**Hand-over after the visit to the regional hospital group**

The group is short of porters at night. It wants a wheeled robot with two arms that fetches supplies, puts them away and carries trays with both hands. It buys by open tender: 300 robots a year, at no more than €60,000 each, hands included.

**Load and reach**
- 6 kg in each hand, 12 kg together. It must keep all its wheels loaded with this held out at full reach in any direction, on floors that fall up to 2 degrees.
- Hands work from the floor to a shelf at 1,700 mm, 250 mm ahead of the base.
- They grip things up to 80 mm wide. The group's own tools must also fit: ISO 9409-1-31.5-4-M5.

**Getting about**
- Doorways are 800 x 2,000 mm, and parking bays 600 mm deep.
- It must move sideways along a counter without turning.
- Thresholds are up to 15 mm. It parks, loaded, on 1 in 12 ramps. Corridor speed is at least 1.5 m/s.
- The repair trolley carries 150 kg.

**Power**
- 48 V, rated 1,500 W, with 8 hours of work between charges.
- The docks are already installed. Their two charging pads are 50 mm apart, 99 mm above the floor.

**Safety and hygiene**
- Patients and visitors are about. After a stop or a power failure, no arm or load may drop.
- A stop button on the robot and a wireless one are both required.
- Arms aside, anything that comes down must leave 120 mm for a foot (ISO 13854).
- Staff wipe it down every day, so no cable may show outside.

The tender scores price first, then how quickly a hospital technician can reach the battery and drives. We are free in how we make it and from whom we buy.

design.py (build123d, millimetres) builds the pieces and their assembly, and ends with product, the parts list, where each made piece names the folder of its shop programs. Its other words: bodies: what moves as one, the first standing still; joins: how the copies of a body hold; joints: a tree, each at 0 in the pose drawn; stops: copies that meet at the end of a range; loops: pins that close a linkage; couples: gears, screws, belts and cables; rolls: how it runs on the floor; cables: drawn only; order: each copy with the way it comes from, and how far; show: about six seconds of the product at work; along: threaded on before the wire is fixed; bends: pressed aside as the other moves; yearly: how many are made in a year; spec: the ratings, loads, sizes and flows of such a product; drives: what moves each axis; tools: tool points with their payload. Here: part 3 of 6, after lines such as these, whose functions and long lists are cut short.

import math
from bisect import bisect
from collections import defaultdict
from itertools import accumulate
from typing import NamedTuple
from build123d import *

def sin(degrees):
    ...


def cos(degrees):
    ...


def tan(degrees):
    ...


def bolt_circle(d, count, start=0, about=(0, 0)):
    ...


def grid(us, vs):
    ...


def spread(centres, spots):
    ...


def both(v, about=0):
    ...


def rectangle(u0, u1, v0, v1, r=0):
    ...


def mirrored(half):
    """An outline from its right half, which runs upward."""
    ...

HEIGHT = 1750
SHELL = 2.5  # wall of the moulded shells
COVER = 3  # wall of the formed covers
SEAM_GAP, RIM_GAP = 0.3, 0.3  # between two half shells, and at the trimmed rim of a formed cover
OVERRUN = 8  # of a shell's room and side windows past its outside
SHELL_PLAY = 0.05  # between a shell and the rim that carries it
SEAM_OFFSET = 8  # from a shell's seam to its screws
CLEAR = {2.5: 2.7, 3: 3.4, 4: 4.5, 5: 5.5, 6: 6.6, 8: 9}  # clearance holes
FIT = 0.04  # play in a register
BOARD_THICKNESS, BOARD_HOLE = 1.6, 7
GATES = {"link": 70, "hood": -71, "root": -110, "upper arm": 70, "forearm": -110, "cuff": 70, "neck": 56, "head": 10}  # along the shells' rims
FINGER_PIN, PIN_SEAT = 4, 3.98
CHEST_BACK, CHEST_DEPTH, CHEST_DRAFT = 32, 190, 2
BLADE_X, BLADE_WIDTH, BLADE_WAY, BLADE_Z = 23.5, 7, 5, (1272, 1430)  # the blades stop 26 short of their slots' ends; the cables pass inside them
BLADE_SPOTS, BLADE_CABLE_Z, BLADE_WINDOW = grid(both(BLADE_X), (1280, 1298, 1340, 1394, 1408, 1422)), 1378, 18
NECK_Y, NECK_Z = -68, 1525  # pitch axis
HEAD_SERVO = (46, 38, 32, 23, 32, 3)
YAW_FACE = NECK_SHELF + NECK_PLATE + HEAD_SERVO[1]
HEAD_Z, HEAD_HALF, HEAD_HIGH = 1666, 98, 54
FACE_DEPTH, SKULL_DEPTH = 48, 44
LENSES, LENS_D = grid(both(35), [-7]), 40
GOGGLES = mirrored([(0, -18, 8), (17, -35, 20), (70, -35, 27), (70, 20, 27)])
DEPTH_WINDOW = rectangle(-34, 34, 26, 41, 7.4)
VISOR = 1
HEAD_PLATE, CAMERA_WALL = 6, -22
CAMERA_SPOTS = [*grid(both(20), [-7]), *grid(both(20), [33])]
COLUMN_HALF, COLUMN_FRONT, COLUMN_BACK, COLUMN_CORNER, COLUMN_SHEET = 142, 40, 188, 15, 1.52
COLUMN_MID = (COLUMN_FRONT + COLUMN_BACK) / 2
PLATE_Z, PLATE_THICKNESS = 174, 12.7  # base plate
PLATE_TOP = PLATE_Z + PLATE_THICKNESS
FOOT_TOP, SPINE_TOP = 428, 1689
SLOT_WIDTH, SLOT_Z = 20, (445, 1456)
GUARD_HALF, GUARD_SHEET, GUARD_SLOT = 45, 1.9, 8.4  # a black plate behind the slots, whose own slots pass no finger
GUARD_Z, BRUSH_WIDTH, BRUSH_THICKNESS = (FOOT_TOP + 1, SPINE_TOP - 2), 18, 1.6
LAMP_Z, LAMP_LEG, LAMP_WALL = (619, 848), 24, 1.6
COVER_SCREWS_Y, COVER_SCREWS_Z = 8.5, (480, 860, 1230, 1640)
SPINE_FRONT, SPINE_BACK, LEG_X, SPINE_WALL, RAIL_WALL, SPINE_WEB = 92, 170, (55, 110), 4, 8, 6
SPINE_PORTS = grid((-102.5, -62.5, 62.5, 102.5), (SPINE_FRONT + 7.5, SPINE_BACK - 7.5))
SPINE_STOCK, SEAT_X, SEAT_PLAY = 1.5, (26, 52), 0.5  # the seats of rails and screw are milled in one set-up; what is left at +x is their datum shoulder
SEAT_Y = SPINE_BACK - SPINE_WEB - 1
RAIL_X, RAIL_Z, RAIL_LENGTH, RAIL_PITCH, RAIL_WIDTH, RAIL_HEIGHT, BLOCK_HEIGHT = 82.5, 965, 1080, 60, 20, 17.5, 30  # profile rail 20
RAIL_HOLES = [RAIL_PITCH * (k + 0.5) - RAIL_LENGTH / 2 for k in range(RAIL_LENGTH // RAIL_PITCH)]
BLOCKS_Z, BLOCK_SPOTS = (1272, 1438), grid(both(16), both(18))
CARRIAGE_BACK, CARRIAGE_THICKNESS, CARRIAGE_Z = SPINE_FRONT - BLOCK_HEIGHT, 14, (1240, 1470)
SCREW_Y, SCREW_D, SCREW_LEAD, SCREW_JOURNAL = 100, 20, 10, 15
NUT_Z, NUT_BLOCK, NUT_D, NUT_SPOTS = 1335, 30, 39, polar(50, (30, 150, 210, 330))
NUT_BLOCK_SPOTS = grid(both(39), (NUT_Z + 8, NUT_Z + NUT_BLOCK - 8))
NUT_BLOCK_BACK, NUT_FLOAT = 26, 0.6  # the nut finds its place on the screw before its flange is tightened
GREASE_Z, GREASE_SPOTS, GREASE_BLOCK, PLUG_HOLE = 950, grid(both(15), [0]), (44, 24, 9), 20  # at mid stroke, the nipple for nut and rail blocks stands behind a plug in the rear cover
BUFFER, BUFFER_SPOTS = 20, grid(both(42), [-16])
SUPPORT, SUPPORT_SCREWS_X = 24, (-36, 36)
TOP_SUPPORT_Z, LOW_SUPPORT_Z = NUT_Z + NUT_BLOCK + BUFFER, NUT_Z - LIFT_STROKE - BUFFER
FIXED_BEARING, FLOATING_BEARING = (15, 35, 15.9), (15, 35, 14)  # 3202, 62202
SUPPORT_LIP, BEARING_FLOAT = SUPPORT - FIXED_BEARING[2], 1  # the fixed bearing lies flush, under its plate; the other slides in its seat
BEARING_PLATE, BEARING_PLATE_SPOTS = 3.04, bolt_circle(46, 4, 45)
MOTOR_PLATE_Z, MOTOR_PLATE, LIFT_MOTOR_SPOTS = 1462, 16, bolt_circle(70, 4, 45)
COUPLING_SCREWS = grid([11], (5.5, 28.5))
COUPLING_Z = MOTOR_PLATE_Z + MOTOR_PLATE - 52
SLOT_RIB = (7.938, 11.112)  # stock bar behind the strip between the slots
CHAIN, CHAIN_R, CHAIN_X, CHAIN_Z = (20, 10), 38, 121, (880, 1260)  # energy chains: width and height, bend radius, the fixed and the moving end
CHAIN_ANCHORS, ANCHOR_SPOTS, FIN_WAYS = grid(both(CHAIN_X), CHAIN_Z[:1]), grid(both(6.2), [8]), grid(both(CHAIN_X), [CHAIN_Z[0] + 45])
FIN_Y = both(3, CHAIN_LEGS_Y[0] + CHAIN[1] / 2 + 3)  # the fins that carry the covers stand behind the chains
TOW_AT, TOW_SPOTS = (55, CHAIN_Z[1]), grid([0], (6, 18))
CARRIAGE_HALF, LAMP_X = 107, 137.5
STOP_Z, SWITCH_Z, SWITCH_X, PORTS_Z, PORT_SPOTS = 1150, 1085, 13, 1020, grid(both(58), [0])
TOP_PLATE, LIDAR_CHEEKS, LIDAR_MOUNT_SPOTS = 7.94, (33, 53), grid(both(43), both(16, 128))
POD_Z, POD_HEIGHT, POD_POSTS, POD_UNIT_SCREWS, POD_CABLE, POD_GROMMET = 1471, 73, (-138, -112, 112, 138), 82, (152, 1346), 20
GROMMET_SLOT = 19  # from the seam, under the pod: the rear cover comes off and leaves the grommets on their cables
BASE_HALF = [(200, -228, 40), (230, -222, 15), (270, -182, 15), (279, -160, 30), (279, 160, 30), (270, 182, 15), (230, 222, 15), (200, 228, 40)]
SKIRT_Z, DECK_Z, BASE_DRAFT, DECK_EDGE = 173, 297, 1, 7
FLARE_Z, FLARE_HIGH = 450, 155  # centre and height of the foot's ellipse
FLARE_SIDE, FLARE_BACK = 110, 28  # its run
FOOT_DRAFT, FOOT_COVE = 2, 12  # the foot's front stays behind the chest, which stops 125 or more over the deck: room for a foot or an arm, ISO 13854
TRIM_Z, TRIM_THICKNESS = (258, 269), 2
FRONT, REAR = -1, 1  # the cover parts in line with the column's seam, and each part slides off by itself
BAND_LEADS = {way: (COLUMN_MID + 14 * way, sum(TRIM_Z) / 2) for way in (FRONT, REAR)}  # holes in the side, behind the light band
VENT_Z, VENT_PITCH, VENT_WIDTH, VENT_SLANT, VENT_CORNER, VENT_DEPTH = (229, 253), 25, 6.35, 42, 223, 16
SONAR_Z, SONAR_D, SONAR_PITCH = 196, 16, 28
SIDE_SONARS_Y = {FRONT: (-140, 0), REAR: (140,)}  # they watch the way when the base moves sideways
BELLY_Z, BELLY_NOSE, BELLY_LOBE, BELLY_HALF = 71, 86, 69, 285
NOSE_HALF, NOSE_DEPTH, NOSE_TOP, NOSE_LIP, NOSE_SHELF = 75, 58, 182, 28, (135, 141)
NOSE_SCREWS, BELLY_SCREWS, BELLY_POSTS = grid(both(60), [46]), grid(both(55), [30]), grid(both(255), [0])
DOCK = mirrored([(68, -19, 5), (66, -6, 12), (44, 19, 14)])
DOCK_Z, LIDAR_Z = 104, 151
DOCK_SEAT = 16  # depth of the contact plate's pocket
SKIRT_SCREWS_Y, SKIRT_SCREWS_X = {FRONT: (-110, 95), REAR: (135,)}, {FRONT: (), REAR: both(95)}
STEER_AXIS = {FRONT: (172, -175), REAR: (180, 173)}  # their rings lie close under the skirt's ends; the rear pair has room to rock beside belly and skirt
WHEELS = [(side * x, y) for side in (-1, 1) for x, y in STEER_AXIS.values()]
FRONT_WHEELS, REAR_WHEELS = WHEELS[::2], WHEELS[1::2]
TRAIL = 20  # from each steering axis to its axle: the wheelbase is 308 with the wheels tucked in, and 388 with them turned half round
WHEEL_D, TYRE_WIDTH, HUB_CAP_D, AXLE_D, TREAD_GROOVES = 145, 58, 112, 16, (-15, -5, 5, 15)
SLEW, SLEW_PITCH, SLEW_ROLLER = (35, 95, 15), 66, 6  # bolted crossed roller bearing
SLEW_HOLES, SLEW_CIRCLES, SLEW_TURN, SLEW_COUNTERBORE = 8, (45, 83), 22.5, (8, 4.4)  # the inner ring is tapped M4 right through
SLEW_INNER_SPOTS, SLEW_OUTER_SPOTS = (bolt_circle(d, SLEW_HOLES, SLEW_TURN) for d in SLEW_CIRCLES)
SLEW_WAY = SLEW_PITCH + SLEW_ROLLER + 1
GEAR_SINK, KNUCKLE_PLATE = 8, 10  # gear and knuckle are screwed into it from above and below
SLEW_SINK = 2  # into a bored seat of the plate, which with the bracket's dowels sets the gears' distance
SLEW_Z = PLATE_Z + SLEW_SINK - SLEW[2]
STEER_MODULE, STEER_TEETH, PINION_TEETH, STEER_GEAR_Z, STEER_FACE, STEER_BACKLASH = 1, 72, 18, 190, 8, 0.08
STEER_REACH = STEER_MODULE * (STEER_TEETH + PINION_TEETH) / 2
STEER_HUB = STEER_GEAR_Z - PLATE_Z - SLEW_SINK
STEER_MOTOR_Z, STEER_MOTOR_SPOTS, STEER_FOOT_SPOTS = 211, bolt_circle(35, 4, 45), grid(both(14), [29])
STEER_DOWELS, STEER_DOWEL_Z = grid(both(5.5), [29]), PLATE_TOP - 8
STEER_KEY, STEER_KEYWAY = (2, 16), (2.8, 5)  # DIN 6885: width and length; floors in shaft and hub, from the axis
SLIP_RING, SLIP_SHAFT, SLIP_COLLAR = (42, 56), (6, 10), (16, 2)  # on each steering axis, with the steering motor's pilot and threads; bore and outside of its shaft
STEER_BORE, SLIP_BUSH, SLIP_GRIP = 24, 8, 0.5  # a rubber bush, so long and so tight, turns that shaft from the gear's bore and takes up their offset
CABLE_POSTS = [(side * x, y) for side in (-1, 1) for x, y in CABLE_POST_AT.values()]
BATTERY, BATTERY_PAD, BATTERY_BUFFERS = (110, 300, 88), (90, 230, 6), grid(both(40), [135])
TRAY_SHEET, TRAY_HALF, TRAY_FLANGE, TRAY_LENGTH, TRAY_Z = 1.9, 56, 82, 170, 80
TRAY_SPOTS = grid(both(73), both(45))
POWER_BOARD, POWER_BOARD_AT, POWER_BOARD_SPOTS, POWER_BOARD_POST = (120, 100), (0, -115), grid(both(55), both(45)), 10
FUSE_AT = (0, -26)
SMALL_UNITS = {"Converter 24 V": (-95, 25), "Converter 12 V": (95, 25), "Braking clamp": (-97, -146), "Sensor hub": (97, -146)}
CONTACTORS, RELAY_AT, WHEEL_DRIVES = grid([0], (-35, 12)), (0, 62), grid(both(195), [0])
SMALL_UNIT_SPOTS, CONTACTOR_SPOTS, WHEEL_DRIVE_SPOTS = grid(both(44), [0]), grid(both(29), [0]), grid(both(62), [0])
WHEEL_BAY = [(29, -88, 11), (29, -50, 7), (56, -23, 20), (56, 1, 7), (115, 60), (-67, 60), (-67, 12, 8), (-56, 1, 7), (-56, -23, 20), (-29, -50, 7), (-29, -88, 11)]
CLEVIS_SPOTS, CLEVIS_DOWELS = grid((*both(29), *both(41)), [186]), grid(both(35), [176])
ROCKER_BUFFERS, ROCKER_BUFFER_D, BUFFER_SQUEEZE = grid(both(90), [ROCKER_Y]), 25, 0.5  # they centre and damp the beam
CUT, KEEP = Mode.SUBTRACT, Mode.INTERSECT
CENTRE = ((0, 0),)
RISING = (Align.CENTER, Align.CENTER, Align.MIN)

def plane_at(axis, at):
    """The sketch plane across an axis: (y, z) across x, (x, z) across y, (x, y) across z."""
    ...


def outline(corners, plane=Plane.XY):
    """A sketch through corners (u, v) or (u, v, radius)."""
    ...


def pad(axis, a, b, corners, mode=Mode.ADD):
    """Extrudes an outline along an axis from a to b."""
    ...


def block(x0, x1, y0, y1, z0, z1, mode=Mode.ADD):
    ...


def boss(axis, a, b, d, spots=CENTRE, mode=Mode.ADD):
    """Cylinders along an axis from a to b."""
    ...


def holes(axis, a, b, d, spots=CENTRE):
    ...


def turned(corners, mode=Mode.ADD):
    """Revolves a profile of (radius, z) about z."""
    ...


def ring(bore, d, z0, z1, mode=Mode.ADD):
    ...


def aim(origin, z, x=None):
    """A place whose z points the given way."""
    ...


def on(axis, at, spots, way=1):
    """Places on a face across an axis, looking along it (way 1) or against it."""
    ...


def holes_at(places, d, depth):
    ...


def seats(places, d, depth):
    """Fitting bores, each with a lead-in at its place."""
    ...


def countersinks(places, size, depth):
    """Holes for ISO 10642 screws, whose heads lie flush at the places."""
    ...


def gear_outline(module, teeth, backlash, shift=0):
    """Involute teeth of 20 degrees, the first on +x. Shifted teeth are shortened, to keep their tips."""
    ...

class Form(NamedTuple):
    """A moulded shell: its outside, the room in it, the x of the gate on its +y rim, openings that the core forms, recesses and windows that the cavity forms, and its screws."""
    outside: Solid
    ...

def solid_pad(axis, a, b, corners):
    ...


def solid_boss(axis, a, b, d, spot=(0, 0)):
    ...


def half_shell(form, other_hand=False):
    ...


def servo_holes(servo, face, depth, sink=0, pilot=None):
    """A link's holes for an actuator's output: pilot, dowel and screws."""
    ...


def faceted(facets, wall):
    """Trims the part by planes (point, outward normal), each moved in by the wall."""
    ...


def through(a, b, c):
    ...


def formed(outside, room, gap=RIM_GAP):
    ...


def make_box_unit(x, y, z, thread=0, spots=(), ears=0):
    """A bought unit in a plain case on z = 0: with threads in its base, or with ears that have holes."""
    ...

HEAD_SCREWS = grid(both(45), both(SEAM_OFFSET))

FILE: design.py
def head_form(depth, edge, face):
    def cup(wall):
        with BuildPart() as body:
            extrude(outline(mirrored([(HEAD_HALF - wall, wall - HEAD_HIGH, 45.5 - wall), (HEAD_HALF - wall, HEAD_HIGH - wall, 61.5 - wall)])), depth - wall, taper=1)
            fillet(body.edges().group_by(Axis.Z)[-1], edge - wall)
        return body.part
    throat = solid_boss("y", -HEAD_HIGH - OVERRUN, SHELL + 2 - HEAD_HIGH, HEAD_SERVO[0] + 3)
    windows = (solid_pad("z", depth - VISOR, depth + 2, GOGGLES), solid_pad("z", depth - SHELL - 1, depth + 1, DEPTH_WINDOW),
               *[solid_boss("z", depth - SHELL - 1, depth + 1, LENS_D + 0.4, s) for s in LENSES]) if face else ()
    return Form(cup(0), cup(SHELL), GATES["head"], (throat,), windows, on("y", SEAM_OFFSET * tan(1) - HEAD_HIGH, [s for s in HEAD_SCREWS if s[1] > 0], -1), (-1, 1))


def face_form():
    return head_form(FACE_DEPTH, 10, True)


def skull_form():
    return head_form(SKULL_DEPTH, 30, False)


def make_face_shell():
    return half_shell(face_form())


def make_skull_shell():
    return half_shell(skull_form())


def make_visor():
    with BuildPart() as visor:
        extrude(offset(outline(GOGGLES), -0.3, mode=Mode.PRIVATE), VISOR, dir=(0, 0, 1))
        holes("z", 0, VISOR, LENS_D + 0.4, LENSES)
    return visor.part


def make_head_frame():
    floor = NECK_Z + YAW_FACE - HEAD_Z
    with BuildPart() as frame:
        pad("z", floor, floor + HEAD_PLATE, [(-51, CAMERA_WALL), (51, CAMERA_WALL), (51, 18, 6), (-51, 18, 6)])
        pad("y", CAMERA_WALL, CAMERA_WALL + 5, mirrored([(38, floor), (38, floor + HEAD_PLATE), (30, floor + HEAD_PLATE, 7.5), (30, 42, 8)]))
        servo_holes(HEAD_SERVO, Pos(0, 0, floor), HEAD_PLATE)
        holes("z", floor, floor + HEAD_PLATE, 3, HEAD_SCREWS)
        holes("y", CAMERA_WALL, CAMERA_WALL + 5, CLEAR[3], CAMERA_SPOTS)
        holes("y", CAMERA_WALL, CAMERA_WALL + 5, 14, [(0, -7), (0, 31)])  # plugs
    return frame.part


def make_stereo_camera():
    with BuildPart() as camera:
        pad("z", 0, 14, rectangle(-58, 58, -28, 14, 12))
        boss("z", 14, FACE_DEPTH + CAMERA_WALL + 0.5, LENS_D, LENSES)
        fillet(camera.edges().group_by(Axis.Z)[-1], 1.5)
        holes("z", 0, 7, 3, CAMERA_SPOTS[:2])
    return camera.part


def make_depth_camera():
    with BuildPart() as camera:
        pad("z", 0, 18, rectangle(-40, 40, 22, 45, 10))
        pad("z", 18, FACE_DEPTH + CAMERA_WALL - 0.3, rectangle(-33.7, 33.7, 26.3, 40.7, 7.1))
        holes("z", 0, 7, 3, CAMERA_SPOTS[2:])
    return camera.part


# ---------------------------------------------------------------- Column
WEB_SCREW_SPOTS = grid(SUPPORT_SCREWS_X, (TOP_SUPPORT_Z + SUPPORT / 2, LOW_SUPPORT_Z - SUPPORT / 2, MOTOR_PLATE_Z + MOTOR_PLATE / 2))
SEAM_HOLES_Z = [POD_Z + z for z in (*POD_POSTS, *both(POD_UNIT_SCREWS))]
WEB_WINDOWS = grid([0], (STOP_Z, SWITCH_Z, PORTS_Z, GREASE_Z))
FIN_X, FIN_FLANGE = COLUMN_HALF - COLUMN_SHEET, 7
SUPPORT_BACK = SEAT_Y - SCREW_Y
SPINE_SEATS = [(*both(RAIL_WIDTH / 2 + SEAT_PLAY, -RAIL_X), SPINE_FRONT), (RAIL_X - RAIL_WIDTH / 2 - SEAT_PLAY, RAIL_X + RAIL_WIDTH / 2, SPINE_FRONT),
               (-SEAT_X[1] - SEAT_PLAY, -SEAT_X[0], SEAT_Y), (*SEAT_X, SEAT_Y)]


def spine_section():
    (inner, outer), mid, w, front, land = LEG_X, COLUMN_MID, SPINE_WALL, SPINE_FRONT - SPINE_STOCK, SEAT_Y - SPINE_STOCK
    half = [(SEAT_X[0], SPINE_BACK - SPINE_WEB, 0.5), (SEAT_X[0], land, 1), (inner, land, 1), (inner, front, 2), (outer, front, 2),
            (outer, FIN_Y[0], 1), (FIN_X - FIN_FLANGE, FIN_Y[0], 1), (FIN_X - FIN_FLANGE, mid - 15, 1), (FIN_X, mid - 15, 1), (FIN_X, FIN_Y[1], 3), (outer, FIN_Y[1], 2), (outer, SPINE_BACK, 2)]
    void = [(inner + 15, SPINE_FRONT + RAIL_WALL, 2), (outer - 15, SPINE_FRONT + RAIL_WALL, 2), (outer - 15, SPINE_FRONT + 15, 6), (outer - w, SPINE_FRONT + 15, 2),
            (outer - w, SPINE_BACK - 15, 2), (outer - 15, SPINE_BACK - 15, 6), (outer - 15, SPINE_BACK - w, 2), (inner + 15, SPINE_BACK - w, 2), (inner + 15, SPINE_BACK - 15, 6),
            (inner + w, SPINE_BACK - 15, 2), (inner + w, SPINE_FRONT + 15, 2), (inner + 15, SPINE_FRONT + 15, 4)]
    with BuildSketch() as profile:
        add(outline(mirrored(half)))
        for way in (1, -1):
            add(outline([(way * x, y, r) for x, y, r in void][::way]), mode=CUT)
        with Locations(*SPINE_PORTS):
            Circle(6.8 / 2, mode=CUT)
    return profile.sketch


def make_spine():
    with BuildPart() as spine:
        extrude(plane_at("z", PLATE_TOP) * spine_section(), SPINE_TOP - PLATE_TOP, dir=(0, 0, 1))
        holes("z", PLATE_TOP, PLATE_TOP + 24, 8, SPINE_PORTS)
        holes("z", SPINE_TOP - 24, SPINE_TOP, 8, [p for p in SPINE_PORTS if abs(p[0]) > 100])
        holes("y", SPINE_FRONT, SPINE_FRONT + RAIL_WALL, 5, grid(both(RAIL_X), [RAIL_Z + z for z in RAIL_HOLES]))
        for x0, x1, y in SPINE_SEATS:
            block(x0, x1, y - SPINE_STOCK, y, PLATE_TOP, SPINE_TOP, CUT)
        holes("y", SEAT_Y, SPINE_BACK, CLEAR[6], WEB_SCREW_SPOTS)
        holes("y", SPINE_BACK - SPINE_WEB, SPINE_BACK, 50, WEB_WINDOWS)
        holes("y", *FIN_Y, 4, spread(CHAIN_ANCHORS, ANCHOR_SPOTS))
        holes("y", *FIN_Y, 18, FIN_WAYS)
        for way in (1, -1):
            holes("x", way * FIN_X, way * (FIN_X - FIN_FLANGE), 4, [*grid(both(COVER_SCREWS_Y, COLUMN_MID), COVER_SCREWS_Z), *grid([COLUMN_MID], SEAM_HOLES_Z)])
    return spine.part


def column_cover():
    """A channel, its web on y = 0 and its legs toward +y."""
    x, leg, t, r = COLUMN_HALF, COLUMN_MID - COLUMN_FRONT - 0.15, COLUMN_SHEET, COLUMN_CORNER
    pad("z", FOOT_TOP, SPINE_TOP, [(-x, leg), (-x, 0, r), (x, 0, r), (x, leg), (x - t, leg), (x - t, t, r - t), (t - x, t, r - t), (t - x, leg)])
    holes("x", -x, x, CLEAR[4], grid([leg + 0.15 - COVER_SCREWS_Y], COVER_SCREWS_Z))
    holes("x", -x, x, CLEAR[4] + 0.5, grid([leg + 0.15], SEAM_HOLES_Z))


def make_front_cover():
    with BuildPart() as cover:
        column_cover()
        for x in both(BLADE_X):
            pad("y", -1, COLUMN_SHEET + 1, rectangle(x - SLOT_WIDTH / 2, x + SLOT_WIDTH / 2, *SLOT_Z, 1.5), CUT)
        for way in (1, -1):  # windows of the lamps
            block(way * (COLUMN_HALF - 19), way * (COLUMN_HALF + 1), -1, 19, LAMP_Z[0] + 16, LAMP_Z[1] - 16, CUT)
    return cover.part


def make_rear_cover():
    with BuildPart() as cover:
        column_cover()
        holes("y", -1, COLUMN_SHEET + 1, 22.3, [(0, STOP_Z)])
        pad("y", -1, COLUMN_SHEET + 1, rectangle(-50, 50, PORTS_Z - 14, PORTS_Z + 14, 3), CUT)
        holes("y", -1, COLUMN_SHEET + 1, CLEAR[4], [(x, PORTS_Z) for x, _ in PORT_SPOTS])
        holes("y", -1, COLUMN_SHEET + 1, 16.2, grid(both(SWITCH_X), [SWITCH_Z]))
        holes("y", -1, COLUMN_SHEET + 1, PLUG_HOLE, [(0, GREASE_Z)])
        holes("x", -COLUMN_HALF, COLUMN_HALF, POD_GROMMET, [(COLUMN_BACK - POD_CABLE[0], POD_CABLE[1])])
        block(-COLUMN_HALF, COLUMN_HALF, COLUMN_BACK - POD_CABLE[0], COLUMN_BACK - COLUMN_MID, *both(GROMMET_SLOT / 2, POD_CABLE[1]), CUT)
    return cover.part


def lamp_form():
    """Lies on the column's corner: z along the corner's diagonal."""
    half, r = (LAMP_Z[1] - LAMP_Z[0]) / 2, COLUMN_CORNER
    apex = (LAMP_LEG + 0.1) * cos(45)
    prism = lambda grow, ends: solid_pad("x", -half - ends, half + ends, [(-apex - grow / cos(45), 0), (apex + grow / cos(45), 0), (0, apex + grow / cos(45), r + grow)])
    tips = [solid_pad("z", -1, 20, [(way * (half + 1), side * 4), (way * (half + 1), side * 22), (way * (half - 16), side * 22)]) for way in (1, -1) for side in (1, -1)]
    return Form(prism(LAMP_WALL, 0), prism(0.05, OVERRUN), 0, recesses=tuple(tips))


def make_lamp_lens():
    form = lamp_form()
    with BuildPart() as lens:
        add(form.outside)
        for tool in (form.room, *form.recesses):
            add(tool, mode=CUT)
    return lens.part


def make_bar(x, y, z):
    with BuildPart() as bar:
        Box(x, y, z, align=RISING)
    return bar.part


def make_slot_rib():
    with BuildPart() as rib:
        block(-SLOT_RIB[0] / 2, SLOT_RIB[0] / 2, 0, SLOT_RIB[1], *GUARD_Z)
    return rib.part


def make_slot_guard():
    with BuildPart() as guard:
        pad("z", 0, GUARD_SHEET, rectangle(-GUARD_HALF, GUARD_HALF, *GUARD_Z, 3))
        for x in both(BLADE_X):
            pad("z", 0, GUARD_SHEET, rectangle(*both(GUARD_SLOT / 2, x), *SLOT_Z, 4), CUT)
    return guard.part


def make_brush_strip():
    """Its bristles end on x = 0, where they meet those of the next strip; the blade holds them aside."""
    (low, high), (start, end), w = SLOT_Z, BLADE_Z, BLADE_WIDTH / 2
    with BuildPart() as brush:
        block(BRUSH_WIDTH - 5, BRUSH_WIDTH, low - 8, high + 8, *both(BRUSH_THICKNESS / 2))
        pad("z", -0.4, 0.4, [(0, low - 8), (BRUSH_WIDTH, low - 8), (BRUSH_WIDTH, high + 8), (0, high + 8), (0, end + 6), (w, end), (w, start), (0, start - 6)])
    return brush.part


def rail_section(play):
    w, n, h = RAIL_WIDTH / 2 + play, 7.3 + play, RAIL_HEIGHT
    return mirrored([(w, -play), (w, 8), (n, 10), (n, 12), (w, 14), (w, h + play)])


def make_rail():
    with BuildPart() as rail:
        pad("y", -RAIL_LENGTH / 2, RAIL_LENGTH / 2, rail_section(0))
        holes("z", 0, RAIL_HEIGHT, 6, grid([0], RAIL_HOLES))
        holes("z", 9, RAIL_HEIGHT, 9.5, grid([0], RAIL_HOLES))
    return rail.part


def make_rail_block():
    with BuildPart() as runner:
        block(-22, 22, -25.25, 25.25, 4.6, BLOCK_HEIGHT)
        block(-21.3, 21.3, -38.75, 38.75, 4.6, BLOCK_HEIGHT - 1.3)  # end caps
        pad("y", -40, 40, rail_section(0.1), CUT)
        holes("z", BLOCK_HEIGHT - 6.5, BLOCK_HEIGHT, 5, BLOCK_SPOTS)
    return runner.part


CARRIAGE_BLOCK_SPOTS = [(x + dx, z + dz) for x, z in grid(both(RAIL_X), BLOCKS_Z) for dx, dz in BLOCK_SPOTS]


def make_carriage():
    front, w, way_half, window = CARRIAGE_BACK - CARRIAGE_THICKNESS, CARRIAGE_HALF, 5.5, both(BLADE_WINDOW / 2, BLADE_CABLE_Z)
    with BuildPart() as plate:
        pad("y", front, CARRIAGE_BACK, mirrored([(w, CARRIAGE_Z[0], 8), (w, 1303, 8), (60, 1320, 12), (60, 1390, 12), (w, 1407, 8), (w, CARRIAGE_Z[1], 8)]))
        block(-way_half, way_half, front, front + 8, *CARRIAGE_Z, CUT)  # way of the slot rib
        for x in both(BLADE_X):
            pad("y", CHEST_BACK, front, rectangle(*both(BLADE_WIDTH / 2, x), *BLADE_Z, 3.4))
            for y0, y1, wide, end in ((CHEST_BACK, front, BLADE_WAY, 1.5), (front, CARRIAGE_BACK, BLADE_WIDTH + 1, 1)):  # cable way through blade and plate, where the cables bend
                pad("y", y0, y1, rectangle(*both(wide / 2, x), window[0] + end, window[1] - end, wide / 2 - 0.1), CUT)
        holes("y", front, CARRIAGE_BACK, CLEAR[5], [*CARRIAGE_BLOCK_SPOTS, *NUT_BLOCK_SPOTS])
        holes("y", front, front + 5.5, 9.5, [*CARRIAGE_BLOCK_SPOTS, *NUT_BLOCK_SPOTS])
        holes("y", CHEST_BACK, CHEST_BACK + 15, 4, BLADE_SPOTS)
        for way in (1, -1):  # cable grooves
            pad("y", CARRIAGE_BACK - 10, CARRIAGE_BACK, rectangle(way * (BLADE_X - 5.5), way * 76, *window, 5.4), CUT)
            holes("x", way * w, way * (w - 12), 4, spread([TOW_AT], TOW_SPOTS))
    return plate.part


def make_chain_anchor():
    """The fixed end of an energy chain, which leaves along -y."""
    w, h = CHAIN[0] / 2, CHAIN[1]
    with BuildPart() as end:
        block(-w, w, -14, 0, 0, h)
        block(2 - w, w - 2, -14, 0, 2, h - 1, CUT)
        block(-w, w, 0, 14, 0, 2)
        holes("z", 0, 2, CLEAR[4], ANCHOR_SPOTS)
    return end.part


def make_chain_tow():
    """The moving end, on the carriage's side."""
    near = CHAIN_X - CHAIN[0] / 2 - CARRIAGE_HALF
    with BuildPart() as end:
        pad("y", -14, 0, rectangle(-CHAIN[1], CHAIN[1], 0, near + CHAIN[0], 1))
        block(1 - CHAIN[1], CHAIN[1] - 1, -14, 0, near + 2, near + CHAIN[0] - 2, CUT)
        block(-7, 7, 0, 24, 0, near)
        holes("z", 0, near, CLEAR[4], TOW_SPOTS)
    return end.part


def make_grease_block():
    x, y, z = GREASE_BLOCK
    with BuildPart() as body:
        pad("z", 0, z, rectangle(-x / 2, x / 2, -y / 2, y / 2, 2))
        pad("z", z, z + 3, bolt_circle(7 / cos(30), 6))  # flush nipple DIN 3405
        turned([(0, z + 1.5), (2.6, z + 3), (0, z + 3)], CUT)
        holes("z", 0, z, CLEAR[4], GREASE_SPOTS)
        holes("z", z - 5, z, 7.5, GREASE_SPOTS)
    return body.part


def make_hole_plug():
    r = PLUG_HOLE / 2
    with BuildPart() as plug:
        turned([(0, 0), (r - 1.2, 0), (r - 1.2, -8.7), (r - 0.5, -8.7), (r + 0.4, -3.8), (r - 0.05, -COLUMN_SHEET), (r - 0.05, 0), (r + 2, 0), (r + 2, 1.5, 1), (0, 1.5)])
    return plug.part


def make_nut_block():
    front = CARRIAGE_BACK - SCREW_Y
    with BuildPart() as housing:
        pad("z", 0, NUT_BLOCK, mirrored([(52, front), (52, -4, 6), (30, NUT_BLOCK_BACK, 10)]))
        holes("z", 0, NUT_BLOCK, NUT_D + NUT_FLOAT)
        holes("y", NUT_BLOCK_BACK - 9, NUT_BLOCK_BACK, 4, spread([(0, NUT_BLOCK / 2)], GREASE_SPOTS))
        holes("z", 0, 14, 5, NUT_SPOTS)
        holes("y", front, front + 14, 5, [(x, z - NUT_Z) for x, z in NUT_BLOCK_SPOTS])
    return housing.part


def make_screw_support():
    with BuildPart() as support:
        pad("z", 0, SUPPORT, mirrored([(SEAT_X[1], -27, 6), (SEAT_X[1], SUPPORT_BACK)]))
        holes("z", 0, SUPPORT, 29)
        seats(on("z", SUPPORT, CENTRE), FIXED_BEARING[1] + 0.02, SUPPORT - SUPPORT_LIP)
        holes("z", SUPPORT - 11, SUPPORT, 4, BEARING_PLATE_SPOTS)
        holes("z", 0, SUPPORT, 6, BUFFER_SPOTS)
        pad("z", 0, SUPPORT, rectangle(-24, 24, 27, SUPPORT_BACK - 9, 8), CUT)  # cable way
        holes("y", SUPPORT_BACK - 18, SUPPORT_BACK, 6, grid(SUPPORT_SCREWS_X, [SUPPORT / 2]))
    return support.part


def make_bearing_plate():
    with BuildPart() as plate:
        pad("z", 0, BEARING_PLATE, rectangle(-23, 23, -23, 23, 6))
        holes("z", 0, BEARING_PLATE, 29)
        holes("z", 0, BEARING_PLATE, CLEAR[4], BEARING_PLATE_SPOTS)
    return plate.part


def make_motor_plate():
    with BuildPart() as plate:
        pad("z", 0, MOTOR_PLATE, mirrored([(34, -32, 6), (SEAT_X[1], 36, 10), (SEAT_X[1], SUPPORT_BACK)]))
        seats(on("z", MOTOR_PLATE, CENTRE), 50 + FIT, MOTOR_PLATE)
        holes("z", 0, MOTOR_PLATE, 5, LIFT_MOTOR_SPOTS)
        pad("z", 0, MOTOR_PLATE, rectangle(-24, 24, 36, SUPPORT_BACK - 8, 8), CUT)  # cable way
        holes("y", SUPPORT_BACK - 18, SUPPORT_BACK, 6, grid(SUPPORT_SCREWS_X, [MOTOR_PLATE / 2]))
    return plate.part


SCREW_TOP, SCREW_LOW = TOP_SUPPORT_Z + SUPPORT_LIP, LOW_SUPPORT_Z - SUPPORT_LIP - BEARING_FLOAT


def make_ball_screw():
    with BuildPart() as screw:
        boss("z", SCREW_LOW, SCREW_TOP, SCREW_D)  # the ball thread, at its major diameter
        boss("z", SCREW_LOW - 16, SCREW_TOP + 28, SCREW_JOURNAL)
        boss("z", SCREW_TOP, COUPLING_Z + 16, 12)
    return screw.part


def make_ball_nut():
    with BuildPart() as nut:
        boss("z", -10, 0, 62)
        block(-31, 31, -23, 23, -10, 0, KEEP)
        boss("z", 0, 37, NUT_D)
        holes("z", -10, 37, SCREW_D + 0.2)
        holes("z", -10, 0, CLEAR[5], NUT_SPOTS)
    return nut.part


def make_coupling():
    with BuildPart() as coupling:
        boss("z", 0, 34, 32)
        holes("z", 0, 17, 12)
        holes("z", 17, 34, 14)
        for z in (11, 21):
            ring(22, 33, z, z + 2, CUT)
        for z in (0, 23):  # clamping hubs
            block(0, 17, -0.75, 0.75, z, z + 11, CUT)
        holes("y", 0, 16, 3, COUPLING_SCREWS)
        holes("y", -16, 0, CLEAR[3], COUPLING_SCREWS)
        holes("y", -16, -4, 6, COUPLING_SCREWS)
    return coupling.part


def make_lift_motor_case():
    with BuildPart() as case:
        pad("z", 0, 8, rectangle(-30, 30, -30, 30, 3))
        pad("z", 8, 165, mirrored([(19, -30), (19, -19), (30, -19), (30, 19), (19, 19), (19, 30)]))
        boss("z", -3, 0, 50)
        holes("z", 0, 8, CLEAR[5], LIFT_MOTOR_SPOTS)
        holes("z", -3, 40.2, 14.1)
    return case.part


def make_shaft(d, z0, z1):
    with BuildPart() as shaft:
        boss("z", z0, z1, d)
    return shaft.part


def make_buffer(d=20):
    with BuildPart() as buffer:
        boss("z", 0, BUFFER, d)
        fillet(buffer.edges().group_by(Axis.Z)[-1], 3)
        boss("z", -18, 0, 6)
    return buffer.part


def make_stop_body():
    with BuildPart() as body:
        turned([(0, -13), (11, -13), (11, 0), (14.75, 0), (14.75, 11, 1.2), (9.2, 11), (9.2, 5), (0, 5)])
    return body.part


def make_stop_head():
    with BuildPart() as head:
        turned([(0, 10.2), (9, 10.2), (9, 20), (20, 20, 1.5), (20, 39, 9.5), (0, 39)])
    return head.part


def make_round_nut(d, outside, high):
    with BuildPart() as nut:
        ring(d, outside, 0, high)
        holes("z", 0, high, outside / 8, bolt_circle(outside, 4, 45))
    return nut.part


def make_stop_contacts():
    with BuildPart() as contacts:
        pad("z", -19, -13, rectangle(-14.75, 14.75, -14.75, 14.75, 2))
        for x in (-5, 5):
            block(x - 4.85, x + 4.85, -19, 19, -47, -19)
    return contacts.part


def make_main_switch():
    with BuildPart() as switch:
        turned([(0, -26), (7, -26), (7, -15), (8, -15), (8, 0), (9, 0), (9, 2, 0.8), (6.2, 2), (6.2, 1), (6, 1), (6, 2.3), (0, 2.3)])
        for x in (-4, 0, 4):
            block(x - 0.25, x + 0.25, -1.4, 1.4, -33, -26)
    return switch.part


def make_port_panel():
    with BuildPart() as panel:
        pad("z", -12, 0, rectangle(-65, 65, -19, 19, 3))
        pad("z", 0, COLUMN_SHEET, rectangle(-49.7, 49.7, -13.7, 13.7, 3))
        for x, wide, high in ((-36, 15, 6), (-17, 13, 6), (2, 16, 14), (19, 9, 3.4)):  # HDMI, USB, RJ45, debug
            block(x - wide / 2, x + wide / 2, -high / 2, high / 2, -8, COLUMN_SHEET, CUT)
        holes("z", -8, COLUMN_SHEET, 8, [(31, 0), (42, 0)])  # 24 V outlets
        holes("z", -9, 0, 4, PORT_SPOTS)
    return panel.part


TOP_SCREWS = [p for p in SPINE_PORTS if abs(p[0]) > 100]


def make_top_plate():
    with BuildPart() as plate:
        pad("z", 0, TOP_PLATE, rectangle(-116, 116, SPINE_FRONT - 6, SPINE_BACK + 6, 10))
        countersinks(on("z", TOP_PLATE, TOP_SCREWS), 8, TOP_PLATE)
        holes("z", 0, TOP_PLATE, 4, LIDAR_MOUNT_SPOTS)
        holes("z", 0, TOP_PLATE, 20, [(0, 128)])
    return plate.part


CAP_HEIGHT = TOP_PLATE + COVER


def cap_body(wall):
    with BuildPart() as body:
        extrude(outline(rectangle(wall - COLUMN_HALF - 0.5, COLUMN_HALF + 0.5 - wall, COLUMN_FRONT - 0.5 + wall, COLUMN_BACK + 0.5 - wall, COLUMN_CORNER + 0.5 - wall), plane_at("z", -10)),
                CAP_HEIGHT + 10 - wall, taper=3)
        fillet(body.edges().group_by(Axis.Z)[-1], 10 - wall)
    return body.part


def make_column_cap():
    with BuildPart() as cap:
        add(formed(cap_body(0), cap_body(COVER), 1))
        holes("z", 0, CAP_HEIGHT, CLEAR[4], LIDAR_MOUNT_SPOTS)
        holes("z", 0, CAP_HEIGHT, 20, [(0, 128)])
    return cap.part


LIDAR_TOP = HEIGHT - SPINE_TOP - CAP_HEIGHT


def make_lidar_mount():
    inner, outer = LIDAR_CHEEKS
    with BuildPart() as mount:
        pad("z", 0, 7, rectangle(-outer, outer, 102, 154, 5))
        for way in (1, -1):
            pad("z", 0, LIDAR_TOP, rectangle(way * inner, way * outer, 102, 154, 5))
        holes("z", 0, LIDAR_TOP, CLEAR[4], LIDAR_MOUNT_SPOTS)
        holes("z", LIDAR_TOP - 24, LIDAR_TOP, 8.5, LIDAR_MOUNT_SPOTS)
        countersinks(on("z", 0, grid(both(18), both(18, 128)), -1), 3, 7)
        holes("z", 0, 7, 20, [(0, 128)])
    return mount.part


def make_top_lidar():
    with BuildPart() as scanner:
        pad("z", 0, 16, rectangle(-32.5, 32.5, -26, 26, 4))
        turned([(0, 16), (26, 16), (26, LIDAR_TOP - 7, 6), (0, LIDAR_TOP - 7)])
        holes("z", 0, 7, 3, grid(both(18), both(18)))
    return scanner.part


def pod_body(wall):
    h = POD_HEIGHT
    with BuildPart() as body:
        block(-80, 80, -230, 230, -20, h - wall)
        faceted([through((0, 205, 0), (0, 181, h), (1, 205, 0)), through((0, -205, 0), (1, -205, 0), (0, -186, 64)), through((0, -186, 64), (1, -186, 64), (0, -150, h)),
                 through((59, 0, 0), (59, 1, 0), (45, 0, h)), through((-59, 0, 0), (-45, 0, h), (-59, 1, 0))], wall)
        fillet([e for e in body.edges() if e.center().Z > -19], 7 - wall)
    return body.part


FAN, FAN_Y, FAN_TOP, FAN_SEAL, SPEAKER_Y = 70, -38, 64, 8, 20  # the pod squeezes the fan's foam seal by a quarter
POD_VENTS = [*grid(both(16), [y + 8 * k for y in (FAN_Y, 72) for k in range(-3, 4)]), *grid([0], [SPEAKER_Y + 8 * k for k in (-1, 0, 1)])]  # air enters below, and leaves above the speaker


def make_pod():
    with BuildPart() as pod:
        add(formed(pod_body(0), pod_body(COVER)))
        for x, y in POD_VENTS:
            pad("z", POD_HEIGHT - COVER - 1, POD_HEIGHT + 1, rectangle(x - 14, x + 14, y - 2.5, y + 2.5, 2.5), CUT)
        countersinks(on("z", POD_HEIGHT, grid([0], POD_POSTS)), 4, COVER + 1)
    return pod.part


def make_speaker():
    with BuildPart() as speaker:
        turned([(0, -0.8), (17, -0.8), (17, 0), (20, 0), (20, -2), (10, -3.5), (10, -5.5), (0, -5.5)])
    return speaker.part


def make_computer():
    """Its fan blows into a closed heat sink, whose far end is open."""
    r, roof = FAN / 2, FAN_TOP - 15
    with BuildPart() as computer:
        add(make_box_unit(150, 76, 30, 4, grid(both(POD_UNIT_SCREWS), [0]), 3))
        block(FAN_Y - r, 60, -r, r, 30, roof)
        pad("z", roof, FAN_TOP, rectangle(*both(r, FAN_Y), -r, r, 4))
        holes("z", 32, FAN_TOP, FAN - 4, [(FAN_Y, 0)])
        boss("z", 32, FAN_TOP - 1, 28, [(FAN_Y, 0)])
        for y in range(-30, 31, 6):
            block(FAN_Y, 60, y - 2.25, y + 2.25, 32, roof - 1, CUT)
    return computer.part


def make_fan_seal():
    r = FAN / 2
    with BuildPart() as seal:
        pad("z", 0, FAN_SEAL, rectangle(-r - 1, r + 1, -r - 1, r + 1, 5))
        pad("z", 0, FAN_SEAL, rectangle(4 - r, r - 4, 4 - r, r - 4, 5), CUT)
    return seal.part


# ---------------------------------------------------------------- Base
def skirt_face(wall, z):
    return offset(outline(mirrored(BASE_HALF), plane_at("z", z)), -wall - (z - SKIRT_Z) * tan(BASE_DRAFT), mode=Mode.PRIVATE).face()


def flare_run(run, z, wall):
    """How far the foot stands out from the column at a height; with a wall, its inside."""
    def point(t):
        normal = Vector(FLARE_HIGH * cos(t), run * sin(t)).normalized()
        return run * (1 - cos(t)) - wall * normal.X, FLARE_Z - FLARE_HIGH * sin(t) - wall * normal.Y
    low, high = 0, 90
    for _ in range(30):
        low, high = ((low + high) / 2, high) if point((low + high) / 2)[1] > z else (low, (low + high) / 2)
    return point(low)[0]

def front_run(z, wall):
    """The same for the foot's front, which leans and ends in a cove."""
    under = max(FLARE_Z - FLARE_HIGH + FOOT_COVE - z, 0)
    return (FOOT_TOP - z) * tan(FOOT_DRAFT) + FOOT_COVE - math.sqrt((FOOT_COVE + wall) ** 2 - under ** 2)


def base_body(wall):
    """The cover's outside, or its inside; both run on past its two rims."""
    sections = []
    for k in range(13):
        z = FLARE_Z - FLARE_HIGH * sin(84 - 6.5 * k) - wall * (1 - k / 12) ** 2
        side, front, back = (run + 1.2 for run in (flare_run(FLARE_SIDE, z, wall), front_run(z, wall), flare_run(FLARE_BACK, z, wall)))
        corner = COLUMN_CORNER + 0.2 * flare_run(FLARE_SIDE, z + wall * (1 - k / 12), 0) + 1.2 - wall
        sections.append(outline(rectangle(-COLUMN_HALF - side, COLUMN_HALF + side, COLUMN_FRONT - front, COLUMN_BACK + back, corner), plane_at("z", z)))
    with BuildPart() as body:
        loft([skirt_face(wall, SKIRT_Z - 20), skirt_face(wall, DECK_Z - wall)], ruled=True)
        fillet(body.edges().group_by(Axis.Z)[-1], DECK_EDGE - wall)
        loft(sections)
    return body.part


def keep_end(way):
    block(-300, 300, COLUMN_MID + way * SEAM_GAP, way * 300, SKIRT_Z, FOOT_TOP - RIM_GAP, KEEP)


def base_blank(way):
    with BuildPart() as cover:
        add(base_body(0))
        add(base_body(COVER), mode=CUT)
        keep_end(way)
    return cover.part


def skirt_places(z, front, corner):
    """Places on the skirt's front and on its two corner facets, at distances from their middles."""
    inset, (a, b) = (z - SKIRT_Z) * tan(BASE_DRAFT), BASE_HALF[1:3]
    faces = [((0, BASE_HALF[0][1]), (0, -1), front), *[((way * (a[0] + b[0]) / 2, (a[1] + b[1]) / 2), (way * cos(45), -cos(45)), corner) for way in (1, -1)]]
    return [aim((x - inset * nx, y - inset * ny, z), (nx, ny, 0), (-ny, nx, 0)) * Pos(s, 0, 0) for (x, y), (nx, ny), spots in faces for s in spots]


SIDE_SONARS = {(way, side): on("x", side * (BASE_HALF[3][0] - (SONAR_Z - SKIRT_Z) * tan(BASE_DRAFT)), grid(SIDE_SONARS_Y[way], [SONAR_Z]), side) for way in (FRONT, REAR) for side in (1, -1)}
SONARS = skirt_places(SONAR_Z, both(SONAR_PITCH / 2), both(SONAR_PITCH / 2))
COVER_SONARS = {way: SONARS * (way == FRONT) + SIDE_SONARS[way, 1] + SIDE_SONARS[way, -1] for way in (FRONT, REAR)}
VENTS = skirt_places(sum(VENT_Z) / 2, [*[VENT_PITCH * k for k in range(-8, 9)], *both(VENT_CORNER)], both(VENT_PITCH / 2))
VENT_LENGTH = (VENT_Z[1] - VENT_Z[0] - VENT_WIDTH) / cos(VENT_SLANT)
SKIRT_SCREW_Z = PLATE_Z + PLATE_THICKNESS / 2
SKIRT_SIDE, SKIRT_END = (v - (SKIRT_SCREW_Z - SKIRT_Z) * tan(BASE_DRAFT) for v in (BASE_HALF[3][0], BASE_HALF[-1][1]))
SKIRT_SCREWS = {way: [p for side in (1, -1) for p in on("x", side * SKIRT_SIDE, grid(SKIRT_SCREWS_Y[way], [SKIRT_SCREW_Z]), side)]
                + on("y", way * SKIRT_END, grid(SKIRT_SCREWS_X[way], [SKIRT_SCREW_Z]), way) for way in (FRONT, REAR)}


def make_base_cover(way):
    with BuildPart() as vent:
        with BuildSketch(Plane.XY.offset(-VENT_DEPTH)):
            SlotCenterToCenter(VENT_LENGTH, VENT_WIDTH, rotation=90 - VENT_SLANT)
        extrude(amount=VENT_DEPTH + 2)
    with BuildPart() as cover:
        add(base_blank(way))
        if way == FRONT:
            with Locations(*VENTS):
                add(vent.part, mode=CUT)
        holes_at([p * Pos(0, 0, 2) for p in COVER_SONARS[way]], SONAR_D, 8)
        pad("y", -240, 240, rectangle(-NOSE_HALF - 0.5, NOSE_HALF + 0.5, SKIRT_Z - 10, NOSE_TOP + 0.5, 3.3), CUT)
        holes("x", -SKIRT_SIDE - 1, 8 - SKIRT_SIDE, 4, [BAND_LEADS[way]])
        countersinks(SKIRT_SCREWS[way], 4, COVER + 1)
    return cover.part


def make_light_band(way):
    with BuildPart() as strip:
        loft([skirt_face(-TRIM_THICKNESS, z) for z in TRIM_Z], ruled=True)
        loft([skirt_face(-0.03, z) for z in (TRIM_Z[0] - 1, TRIM_Z[1] + 1)], ruled=True, mode=CUT)
        keep_end(way)
    return strip.part


def make_sonar():
    with BuildPart() as sensor:
        turned([(0, -14), (SONAR_D / 2 - 0.05, -14), (SONAR_D / 2 - 0.05, 0.1), (SONAR_D / 2 + 0.8, 0.1), (SONAR_D / 2 + 0.8, 0.6), (SONAR_D / 2, 1), (6.5, 1), (6.5, 0), (0, 0)])
    return sensor.part


NOSE_FRAMES = [Rot(0, 0, a) * Pos(0, BASE_HALF[0][1], 0) for a in (0, 180)]
STEER_MOUNTS = [Pos(x, y, 0) * Rot(0, 0, 0 if y < 0 else 180) * Pos(0, STEER_REACH, 0) for x, y in WHEELS]  # y points to the middle of the base


def lengthwise(spots):
    return [Pos(*s, PLATE_TOP) * Rot(0, 0, 90) for s in spots]


def in_plan(frames, spots):
    return [tuple((f * Pos(*s, 0)).position)[:2] for f in frames for s in spots]


def wheel_seats(axes, mounts):
    """What a plate has for its slewing rings and steering brackets."""
    low, top = PLATE_Z, PLATE_TOP
    holes("z", low, top, SLEW_WAY, axes)
    seats(on("z", low, axes, -1), SLEW[1] + FIT, SLEW_SINK)
    holes("z", low, top, 4, spread(axes, SLEW_OUTER_SPOTS))
    holes("z", low, top, PIN_SEAT, in_plan(mounts, STEER_DOWELS))
    holes("z", low, top, 5, in_plan(mounts, STEER_FOOT_SPOTS))


def make_base_plate():
    low, top = PLATE_Z, PLATE_TOP
    with BuildPart() as plate:
        extrude(skirt_face(COVER + SHELL_PLAY, top), PLATE_THICKNESS, dir=(0, 0, -1))
        for way in (1, -1):
            pad("z", low, top, rectangle(-NOSE_HALF - 1, NOSE_HALF + 1, way * (228 - NOSE_LIP - 1), way * 240, 3), CUT)
            pad("z", low, top, rectangle(way * 85, way * 120, -62, -30, 12), CUT)  # cable ways
            pad("z", low, top, [(way * (STEER_AXIS[REAR][0] + x), STEER_AXIS[REAR][1] + y, *r) for x, y, *r in WHEEL_BAY], CUT)
        wheel_seats(FRONT_WHEELS, STEER_MOUNTS[::2])
        holes("z", low, top, PIN_SEAT, CLEVIS_DOWELS)
        holes("z", low, top, 6, [*CLEVIS_SPOTS, *ROCKER_BUFFERS])
        holes("z", low, top, 4, [*in_plan(lengthwise(SMALL_UNITS.values()), SMALL_UNIT_SPOTS), *spread(CONTACTORS, CONTACTOR_SPOTS),
                                 *spread([RELAY_AT], SMALL_UNIT_SPOTS), *in_plan(lengthwise(WHEEL_DRIVES), WHEEL_DRIVE_SPOTS), *BELLY_POSTS, *CABLE_POSTS])
        holes("z", low, top, 5, TRAY_SPOTS)
        holes("z", low, top, 3, spread([POWER_BOARD_AT], POWER_BOARD_SPOTS))
        holes("z", low, top, CLEAR[5], in_plan(NOSE_FRAMES, NOSE_SCREWS))
        countersinks(on("z", low, SPINE_PORTS, -1), 8, PLATE_THICKNESS)
        holes_at(SKIRT_SCREWS[FRONT] + SKIRT_SCREWS[REAR], 4, 15)
    return plate.part


BELLY_DEPTH = SKIRT_Z - BELLY_Z


def belly_body(wall):
    """Upside down: the rim on z = 0."""
    lobe = [(BELLY_NOSE, -228, 12), (BELLY_NOSE, -BELLY_LOBE, 80), (BELLY_HALF, -BELLY_LOBE, 25)]
    rim = outline(mirrored([*lobe, *[(x, -y, r) for x, y, r in reversed(lobe)]]))
    level = lambda z: Pos(0, 0, z) * offset(rim, -wall - z * tan(BASE_DRAFT), mode=Mode.PRIVATE).face()
    with BuildPart() as body:
        loft([level(-20), level(BELLY_DEPTH - wall)], ruled=True)
        fillet(body.edges().group_by(Axis.Z)[-1], 6 - wall)
    return body.part


def make_belly_pan():
    with BuildPart() as pan:
        add(formed(belly_body(0), belly_body(COVER)))
        for way in (1, -1):
            block(-NOSE_HALF - 0.5, NOSE_HALF + 0.5, way * 219, way * 230, -10, BELLY_DEPTH + 1, CUT)  # bracket and battery slide out over the floor
        countersinks(on("z", BELLY_DEPTH, [*in_plan(NOSE_FRAMES, BELLY_SCREWS), *BELLY_POSTS]), 4, COVER + 1)
    return pan.part


def make_sensor_bracket():
    """Its front on y = 0."""
    w, floor, (under, shelf_top) = NOSE_HALF, BELLY_Z + COVER, NOSE_SHELF
    with BuildPart() as nose:
        pad("y", 0, NOSE_LIP, rectangle(-w, w, floor + 5, NOSE_TOP, 3.5))
        block(-w, w, 12, NOSE_DEPTH, floor, PLATE_Z)
        pad("y", 0, 8, rectangle(3 - w, w - 3, shelf_top, NOSE_TOP - 4, 4), CUT)
        pad("y", 0, 22, mirrored([(w - 3, shelf_top, 4), (w - 3, NOSE_TOP - 4, 4), (40, 166)]), CUT)  # the funnel's slopes are steps
        pad("y", 0, 48, rectangle(-45, 45, shelf_top, 166, 5), CUT)
        pad("y", 0, 8, rectangle(3 - w, w - 3, floor + 8, under, 4), CUT)
        pad("y", 0, DOCK_SEAT, [(x, z + DOCK_Z, r) for x, z, r in DOCK], CUT)
        pad("y", 24, NOSE_DEPTH, rectangle(-45, 45, floor + 14, under - 6, 8), CUT)
        holes("y", DOCK_SEAT, 24, CLEAR[3], grid(both(30), [DOCK_Z]))
        holes("y", 48, NOSE_DEPTH, CLEAR[3], grid(both(13), [LIDAR_Z]))
        holes("y", DOCK_SEAT, 24, 10, [(0, DOCK_Z)])
        holes("y", 48, NOSE_DEPTH, 10, [(0, LIDAR_Z)])
        holes("y", NOSE_DEPTH - 22, NOSE_DEPTH, 6, BATTERY_BUFFERS)
        holes("z", PLATE_Z - 15, PLATE_Z, 5, NOSE_SCREWS)
        holes("z", floor, floor + 10, 4, BELLY_SCREWS)
    return nose.part


def make_lidar():
    with BuildPart() as scanner:
        boss("y", -9, 9, 38, [(0, 27)])
        block(-19, 19, -9, 9, 0, 12)
        block(-12, 12, -9, 9, 0, 20)
        holes("z", 0, 7, 3, grid(both(13), [0]))
    return scanner.part


def make_dock_contacts():
    with BuildPart() as plate:
        extrude(offset(outline(DOCK), -0.4, mode=Mode.PRIVATE), 7.5, dir=(0, 0, 1))
        for x in both(25):
            block(x - 12, x + 12, -8, -2, 7.5, 8)
        holes("z", 0, 6, 3, grid(both(30), [0]))
    return plate.part


def make_battery_tray():
    t, r, x, top = TRAY_SHEET, 2.5, TRAY_HALF, PLATE_Z - TRAY_Z
    inside = [(TRAY_FLANGE, top), (x, top, r + t), (x, t, r)]
    outside = [(x + t, 0, r + t), (x + t, top - t, r), (TRAY_FLANGE, top - t)]
    with BuildPart() as tray:
        pad("y", -TRAY_LENGTH / 2, TRAY_LENGTH / 2, mirrored([*outside, *inside]))
        holes("z", top - t, top, CLEAR[5], TRAY_SPOTS)
    return tray.part


def make_battery():
    (x, y, z) = BATTERY
    with BuildPart() as pack:
        pad("y", -y / 2, y / 2, rectangle(-x / 2, x / 2, 0, z, 5))
    return pack.part


def make_power_board():
    with BuildPart() as board:
        pad("z", 0, BOARD_THICKNESS, rectangle(-POWER_BOARD[0] / 2, POWER_BOARD[0] / 2, -POWER_BOARD[1] / 2, POWER_BOARD[1] / 2))
        holes("z", 0, BOARD_THICKNESS, 3.2, POWER_BOARD_SPOTS)
        holes("z", 0, BOARD_THICKNESS, 2.4, [FUSE_AT])  # peg of the fuse holder
    return board.part


# ---------------------------------------------------------------- Wheel modules
def slew_track(r):
    """The V that the rollers run in, from the top down."""
    middle, half = SLEW[2] / 2, SLEW_ROLLER * sin(45)
    return [(r, middle + half), (r + half, middle), (r, middle - half)]


def make_slew_outer():
    (_, d, width), r, edge, spots = SLEW, SLEW_PITCH / 2 + 0.25, 0.75, bolt_circle(SLEW_CIRCLES[1], SLEW_HOLES)
    with BuildPart() as race:
        turned([(r, 0), (d / 2 - edge, 0), (d / 2, edge), (d / 2, width - edge), (d / 2 - edge, width), (r, width), *slew_track(r)])
        holes("z", 0, width, CLEAR[4], spots)
        holes("z", width - SLEW_COUNTERBORE[1], width, SLEW_COUNTERBORE[0], spots)
    return race.part


def make_slew_inner():
    (bore, _, width), r, edge = SLEW, SLEW_PITCH / 2 - 0.25, 0.75
    track = slew_track(SLEW_PITCH / 2)
    with BuildPart() as race:
        turned([(r, 0), (bore / 2 + edge, 0), (bore / 2, edge), (bore / 2, width - edge), (bore / 2 + edge, width), (r, width), (r, track[0][1]), *track, (r, track[2][1])])
        holes("z", 0, width, 4, bolt_circle(SLEW_CIRCLES[0], SLEW_HOLES))
    return race.part


def make_steering_gear():
    low, top, spigot = STEER_HUB, STEER_HUB + STEER_FACE, (SLEW[0] - FIT) / 2
    with BuildPart() as gear:
        extrude(Pos(0, 0, low) * gear_outline(STEER_MODULE, STEER_TEETH, STEER_BACKLASH), STEER_FACE, dir=(0, 0, 1))
        turned([(0, -3), (spigot - 0.5, -3), (spigot, -2.5), (spigot, 0), (28, 0), (28, low), (0, low)])
        holes("z", -3, top, STEER_BORE)
        holes("z", 0, top, CLEAR[4], SLEW_INNER_SPOTS)
        holes("z", top - GEAR_SINK, top, 7.5, SLEW_INNER_SPOTS)
    return gear.part


PINION_WIDTH, PINION_HUB = STEER_FACE + 2, 7
STEER_KEY_Z = STEER_GEAR_Z + STEER_KEY[1] / 2 - STEER_MOTOR_Z


def make_pinion():
    with BuildPart() as pinion:
        extrude(gear_outline(STEER_MODULE, PINION_TEETH, STEER_BACKLASH), PINION_WIDTH, dir=(0, 0, 1))
        boss("z", PINION_WIDTH, PINION_WIDTH + PINION_HUB, 15)
        holes("z", 0, PINION_WIDTH + PINION_HUB, 8.02)
        block(0, STEER_KEYWAY[1], -STEER_KEY[0] / 2, STEER_KEY[0] / 2, 0, PINION_WIDTH + PINION_HUB, CUT)
        holes("x", -7.5, -3, 3, [(0, PINION_WIDTH + PINION_HUB / 2)])
    return pinion.part


def make_steering_motor_case():
    with BuildPart() as case:
        boss("z", 0, 78, 42)
        boss("z", -2, 0, 25)
        ring(41, 43, 34, 35, CUT)
        holes("z", -2, 20.2, 8.1)
        holes("z", 0, 8, 3, STEER_MOTOR_SPOTS)
    return case.part


def make_steering_motor_shaft():
    with BuildPart() as shaft:
        boss("z", STEER_GEAR_Z - 1 - STEER_MOTOR_Z, 20, 8)
        block(STEER_KEYWAY[0], 5, -STEER_KEY[0] / 2, STEER_KEY[0] / 2, *both(STEER_KEY[1] / 2, STEER_KEY_Z), CUT)
    return shaft.part


def make_steering_bracket():
    top, units, end = STEER_MOTOR_Z - PLATE_TOP, grid([0], (0, -STEER_REACH)), -STEER_REACH - SLIP_RING[0] / 2  # motor and slip ring
    with BuildPart() as bracket:
        pad("z", top - 6, top, [(-22, end, 15), (22, end, 15), (22, 36, 4), (-22, 36, 4)])
        pad("z", 0, top, [(-22, 22), (22, 22), (22, 36, 4), (-22, 36, 4)])
        seats(on("z", top, units), 25 + FIT, 6)
        holes("z", top - 6, top, CLEAR[3], spread(units, STEER_MOTOR_SPOTS))
        holes("z", 0, top, CLEAR[5], STEER_FOOT_SPOTS)
        holes("z", 0, top, PIN_SEAT + FIT, STEER_DOWELS)
    return bracket.part


SLIP_BUSH_Z = STEER_GEAR_Z + STEER_FACE - SLIP_BUSH


def make_slip_ring_stator():
    with BuildPart() as case:
        boss("z", 0, SLIP_RING[1], SLIP_RING[0])
        boss("z", -2, 0, 25)
        holes("z", -2, 20.2, SLIP_SHAFT[1] + 0.1)
        holes("z", 0, 8, 3, STEER_MOTOR_SPOTS)
    return case.part


def make_slip_ring_rotor():
    """Its leads leave through the hollow shaft."""
    end = SLIP_BUSH_Z - STEER_MOTOR_Z
    with BuildPart() as shaft:
        ring(*SLIP_SHAFT, end, 20)
        ring(SLIP_SHAFT[0], SLIP_COLLAR[0], end + SLIP_BUSH, end + SLIP_BUSH + SLIP_COLLAR[1])
    return shaft.part


def make_slip_ring_bush():
    with BuildPart() as bush:
        ring(SLIP_SHAFT[1] - SLIP_GRIP, STEER_BORE + SLIP_GRIP, 0, SLIP_BUSH)
        chamfer(bush.edges().filter_by(GeomType.CIRCLE), 1)
    return bush.part


KNUCKLE_X, AXLE_STUD = (-52, -34), 14


def make_wheel_knuckle(way):
    """Its axle lies toward +y (way 1) or -y of the steering axis."""
    top, (inner, outer), axle, y = SLEW_Z - 1, KNUCKLE_X, WHEEL_D / 2, way * TRAIL
    under = top - KNUCKLE_PLATE
    with BuildPart() as knuckle:
        pad("x", inner, outer, [(y - 20, axle - 20, 19.9), (y + 20, axle - 20, 19.9), (y + 20, axle + 10, 25), (28, 125, 30), (28, top), (-28, top), (-28, 125, 30), (y - 20, axle + 10, 25)])
        pad("z", under, top, [(inner, -28), (30, -28, 27.9), (30, 28, 27.9), (inner, 28)])
        boss("z", top, SLEW_Z, 54)
        boss("z", SLEW_Z, SLEW_Z + 3, SLEW[0] - FIT)
        holes("z", under, SLEW_Z + 3, 20)
        holes("z", under, SLEW_Z, CLEAR[4], SLEW_INNER_SPOTS)
        seats(on("x", outer, [(y, axle)]), AXLE_D + 0.02, outer - inner)
        holes("x", inner, -8, 7, [(0, top - 5)])  # cable way
        holes("z", axle - 20, axle - 6, 6, [((inner + outer) / 2, y)])
    return knuckle.part


def make_hub_stator():
    inner, outer = KNUCKLE_X
    with BuildPart() as stator:
        turned([(3, inner - AXLE_STUD), (6, inner - AXLE_STUD), (6, inner + 1), (AXLE_D / 2, inner + 1), (AXLE_D / 2, outer), (12, outer), (12, -22), (54, -22), (54, 22), (12, 22), (12, 40), (3, 40)])
        block(-10, 10, -10, -7, inner, outer - 2, CUT)  # flat for the set screw
    return stator.part


def make_hub_rotor():
    w, cap = TYRE_WIDTH / 2, HUB_CAP_D / 2
    with BuildPart() as rotor:
        turned([(12.1, -w - 1), (60, -w - 1), (60, w), (66, w), (66, w + 6, 2), (cap, w + 6), (cap, 54, 7), (0, 54), (0, 40.2), (12.1, 40.2), (12.1, 22.5), (54.5, 22.5), (54.5, -22.5), (12.1, -22.5)])
    return rotor.part


def make_tyre():
    with BuildPart() as tyre:
        turned([(60, -TYRE_WIDTH / 2), (WHEEL_D / 2, -TYRE_WIDTH / 2, 8), (WHEEL_D / 2, TYRE_WIDTH / 2, 6), (60, TYRE_WIDTH / 2)])
        for z in TREAD_GROOVES:
            ring(WHEEL_D - 2, WHEEL_D + 1, *both(0.75, z), CUT)
    return tyre.part
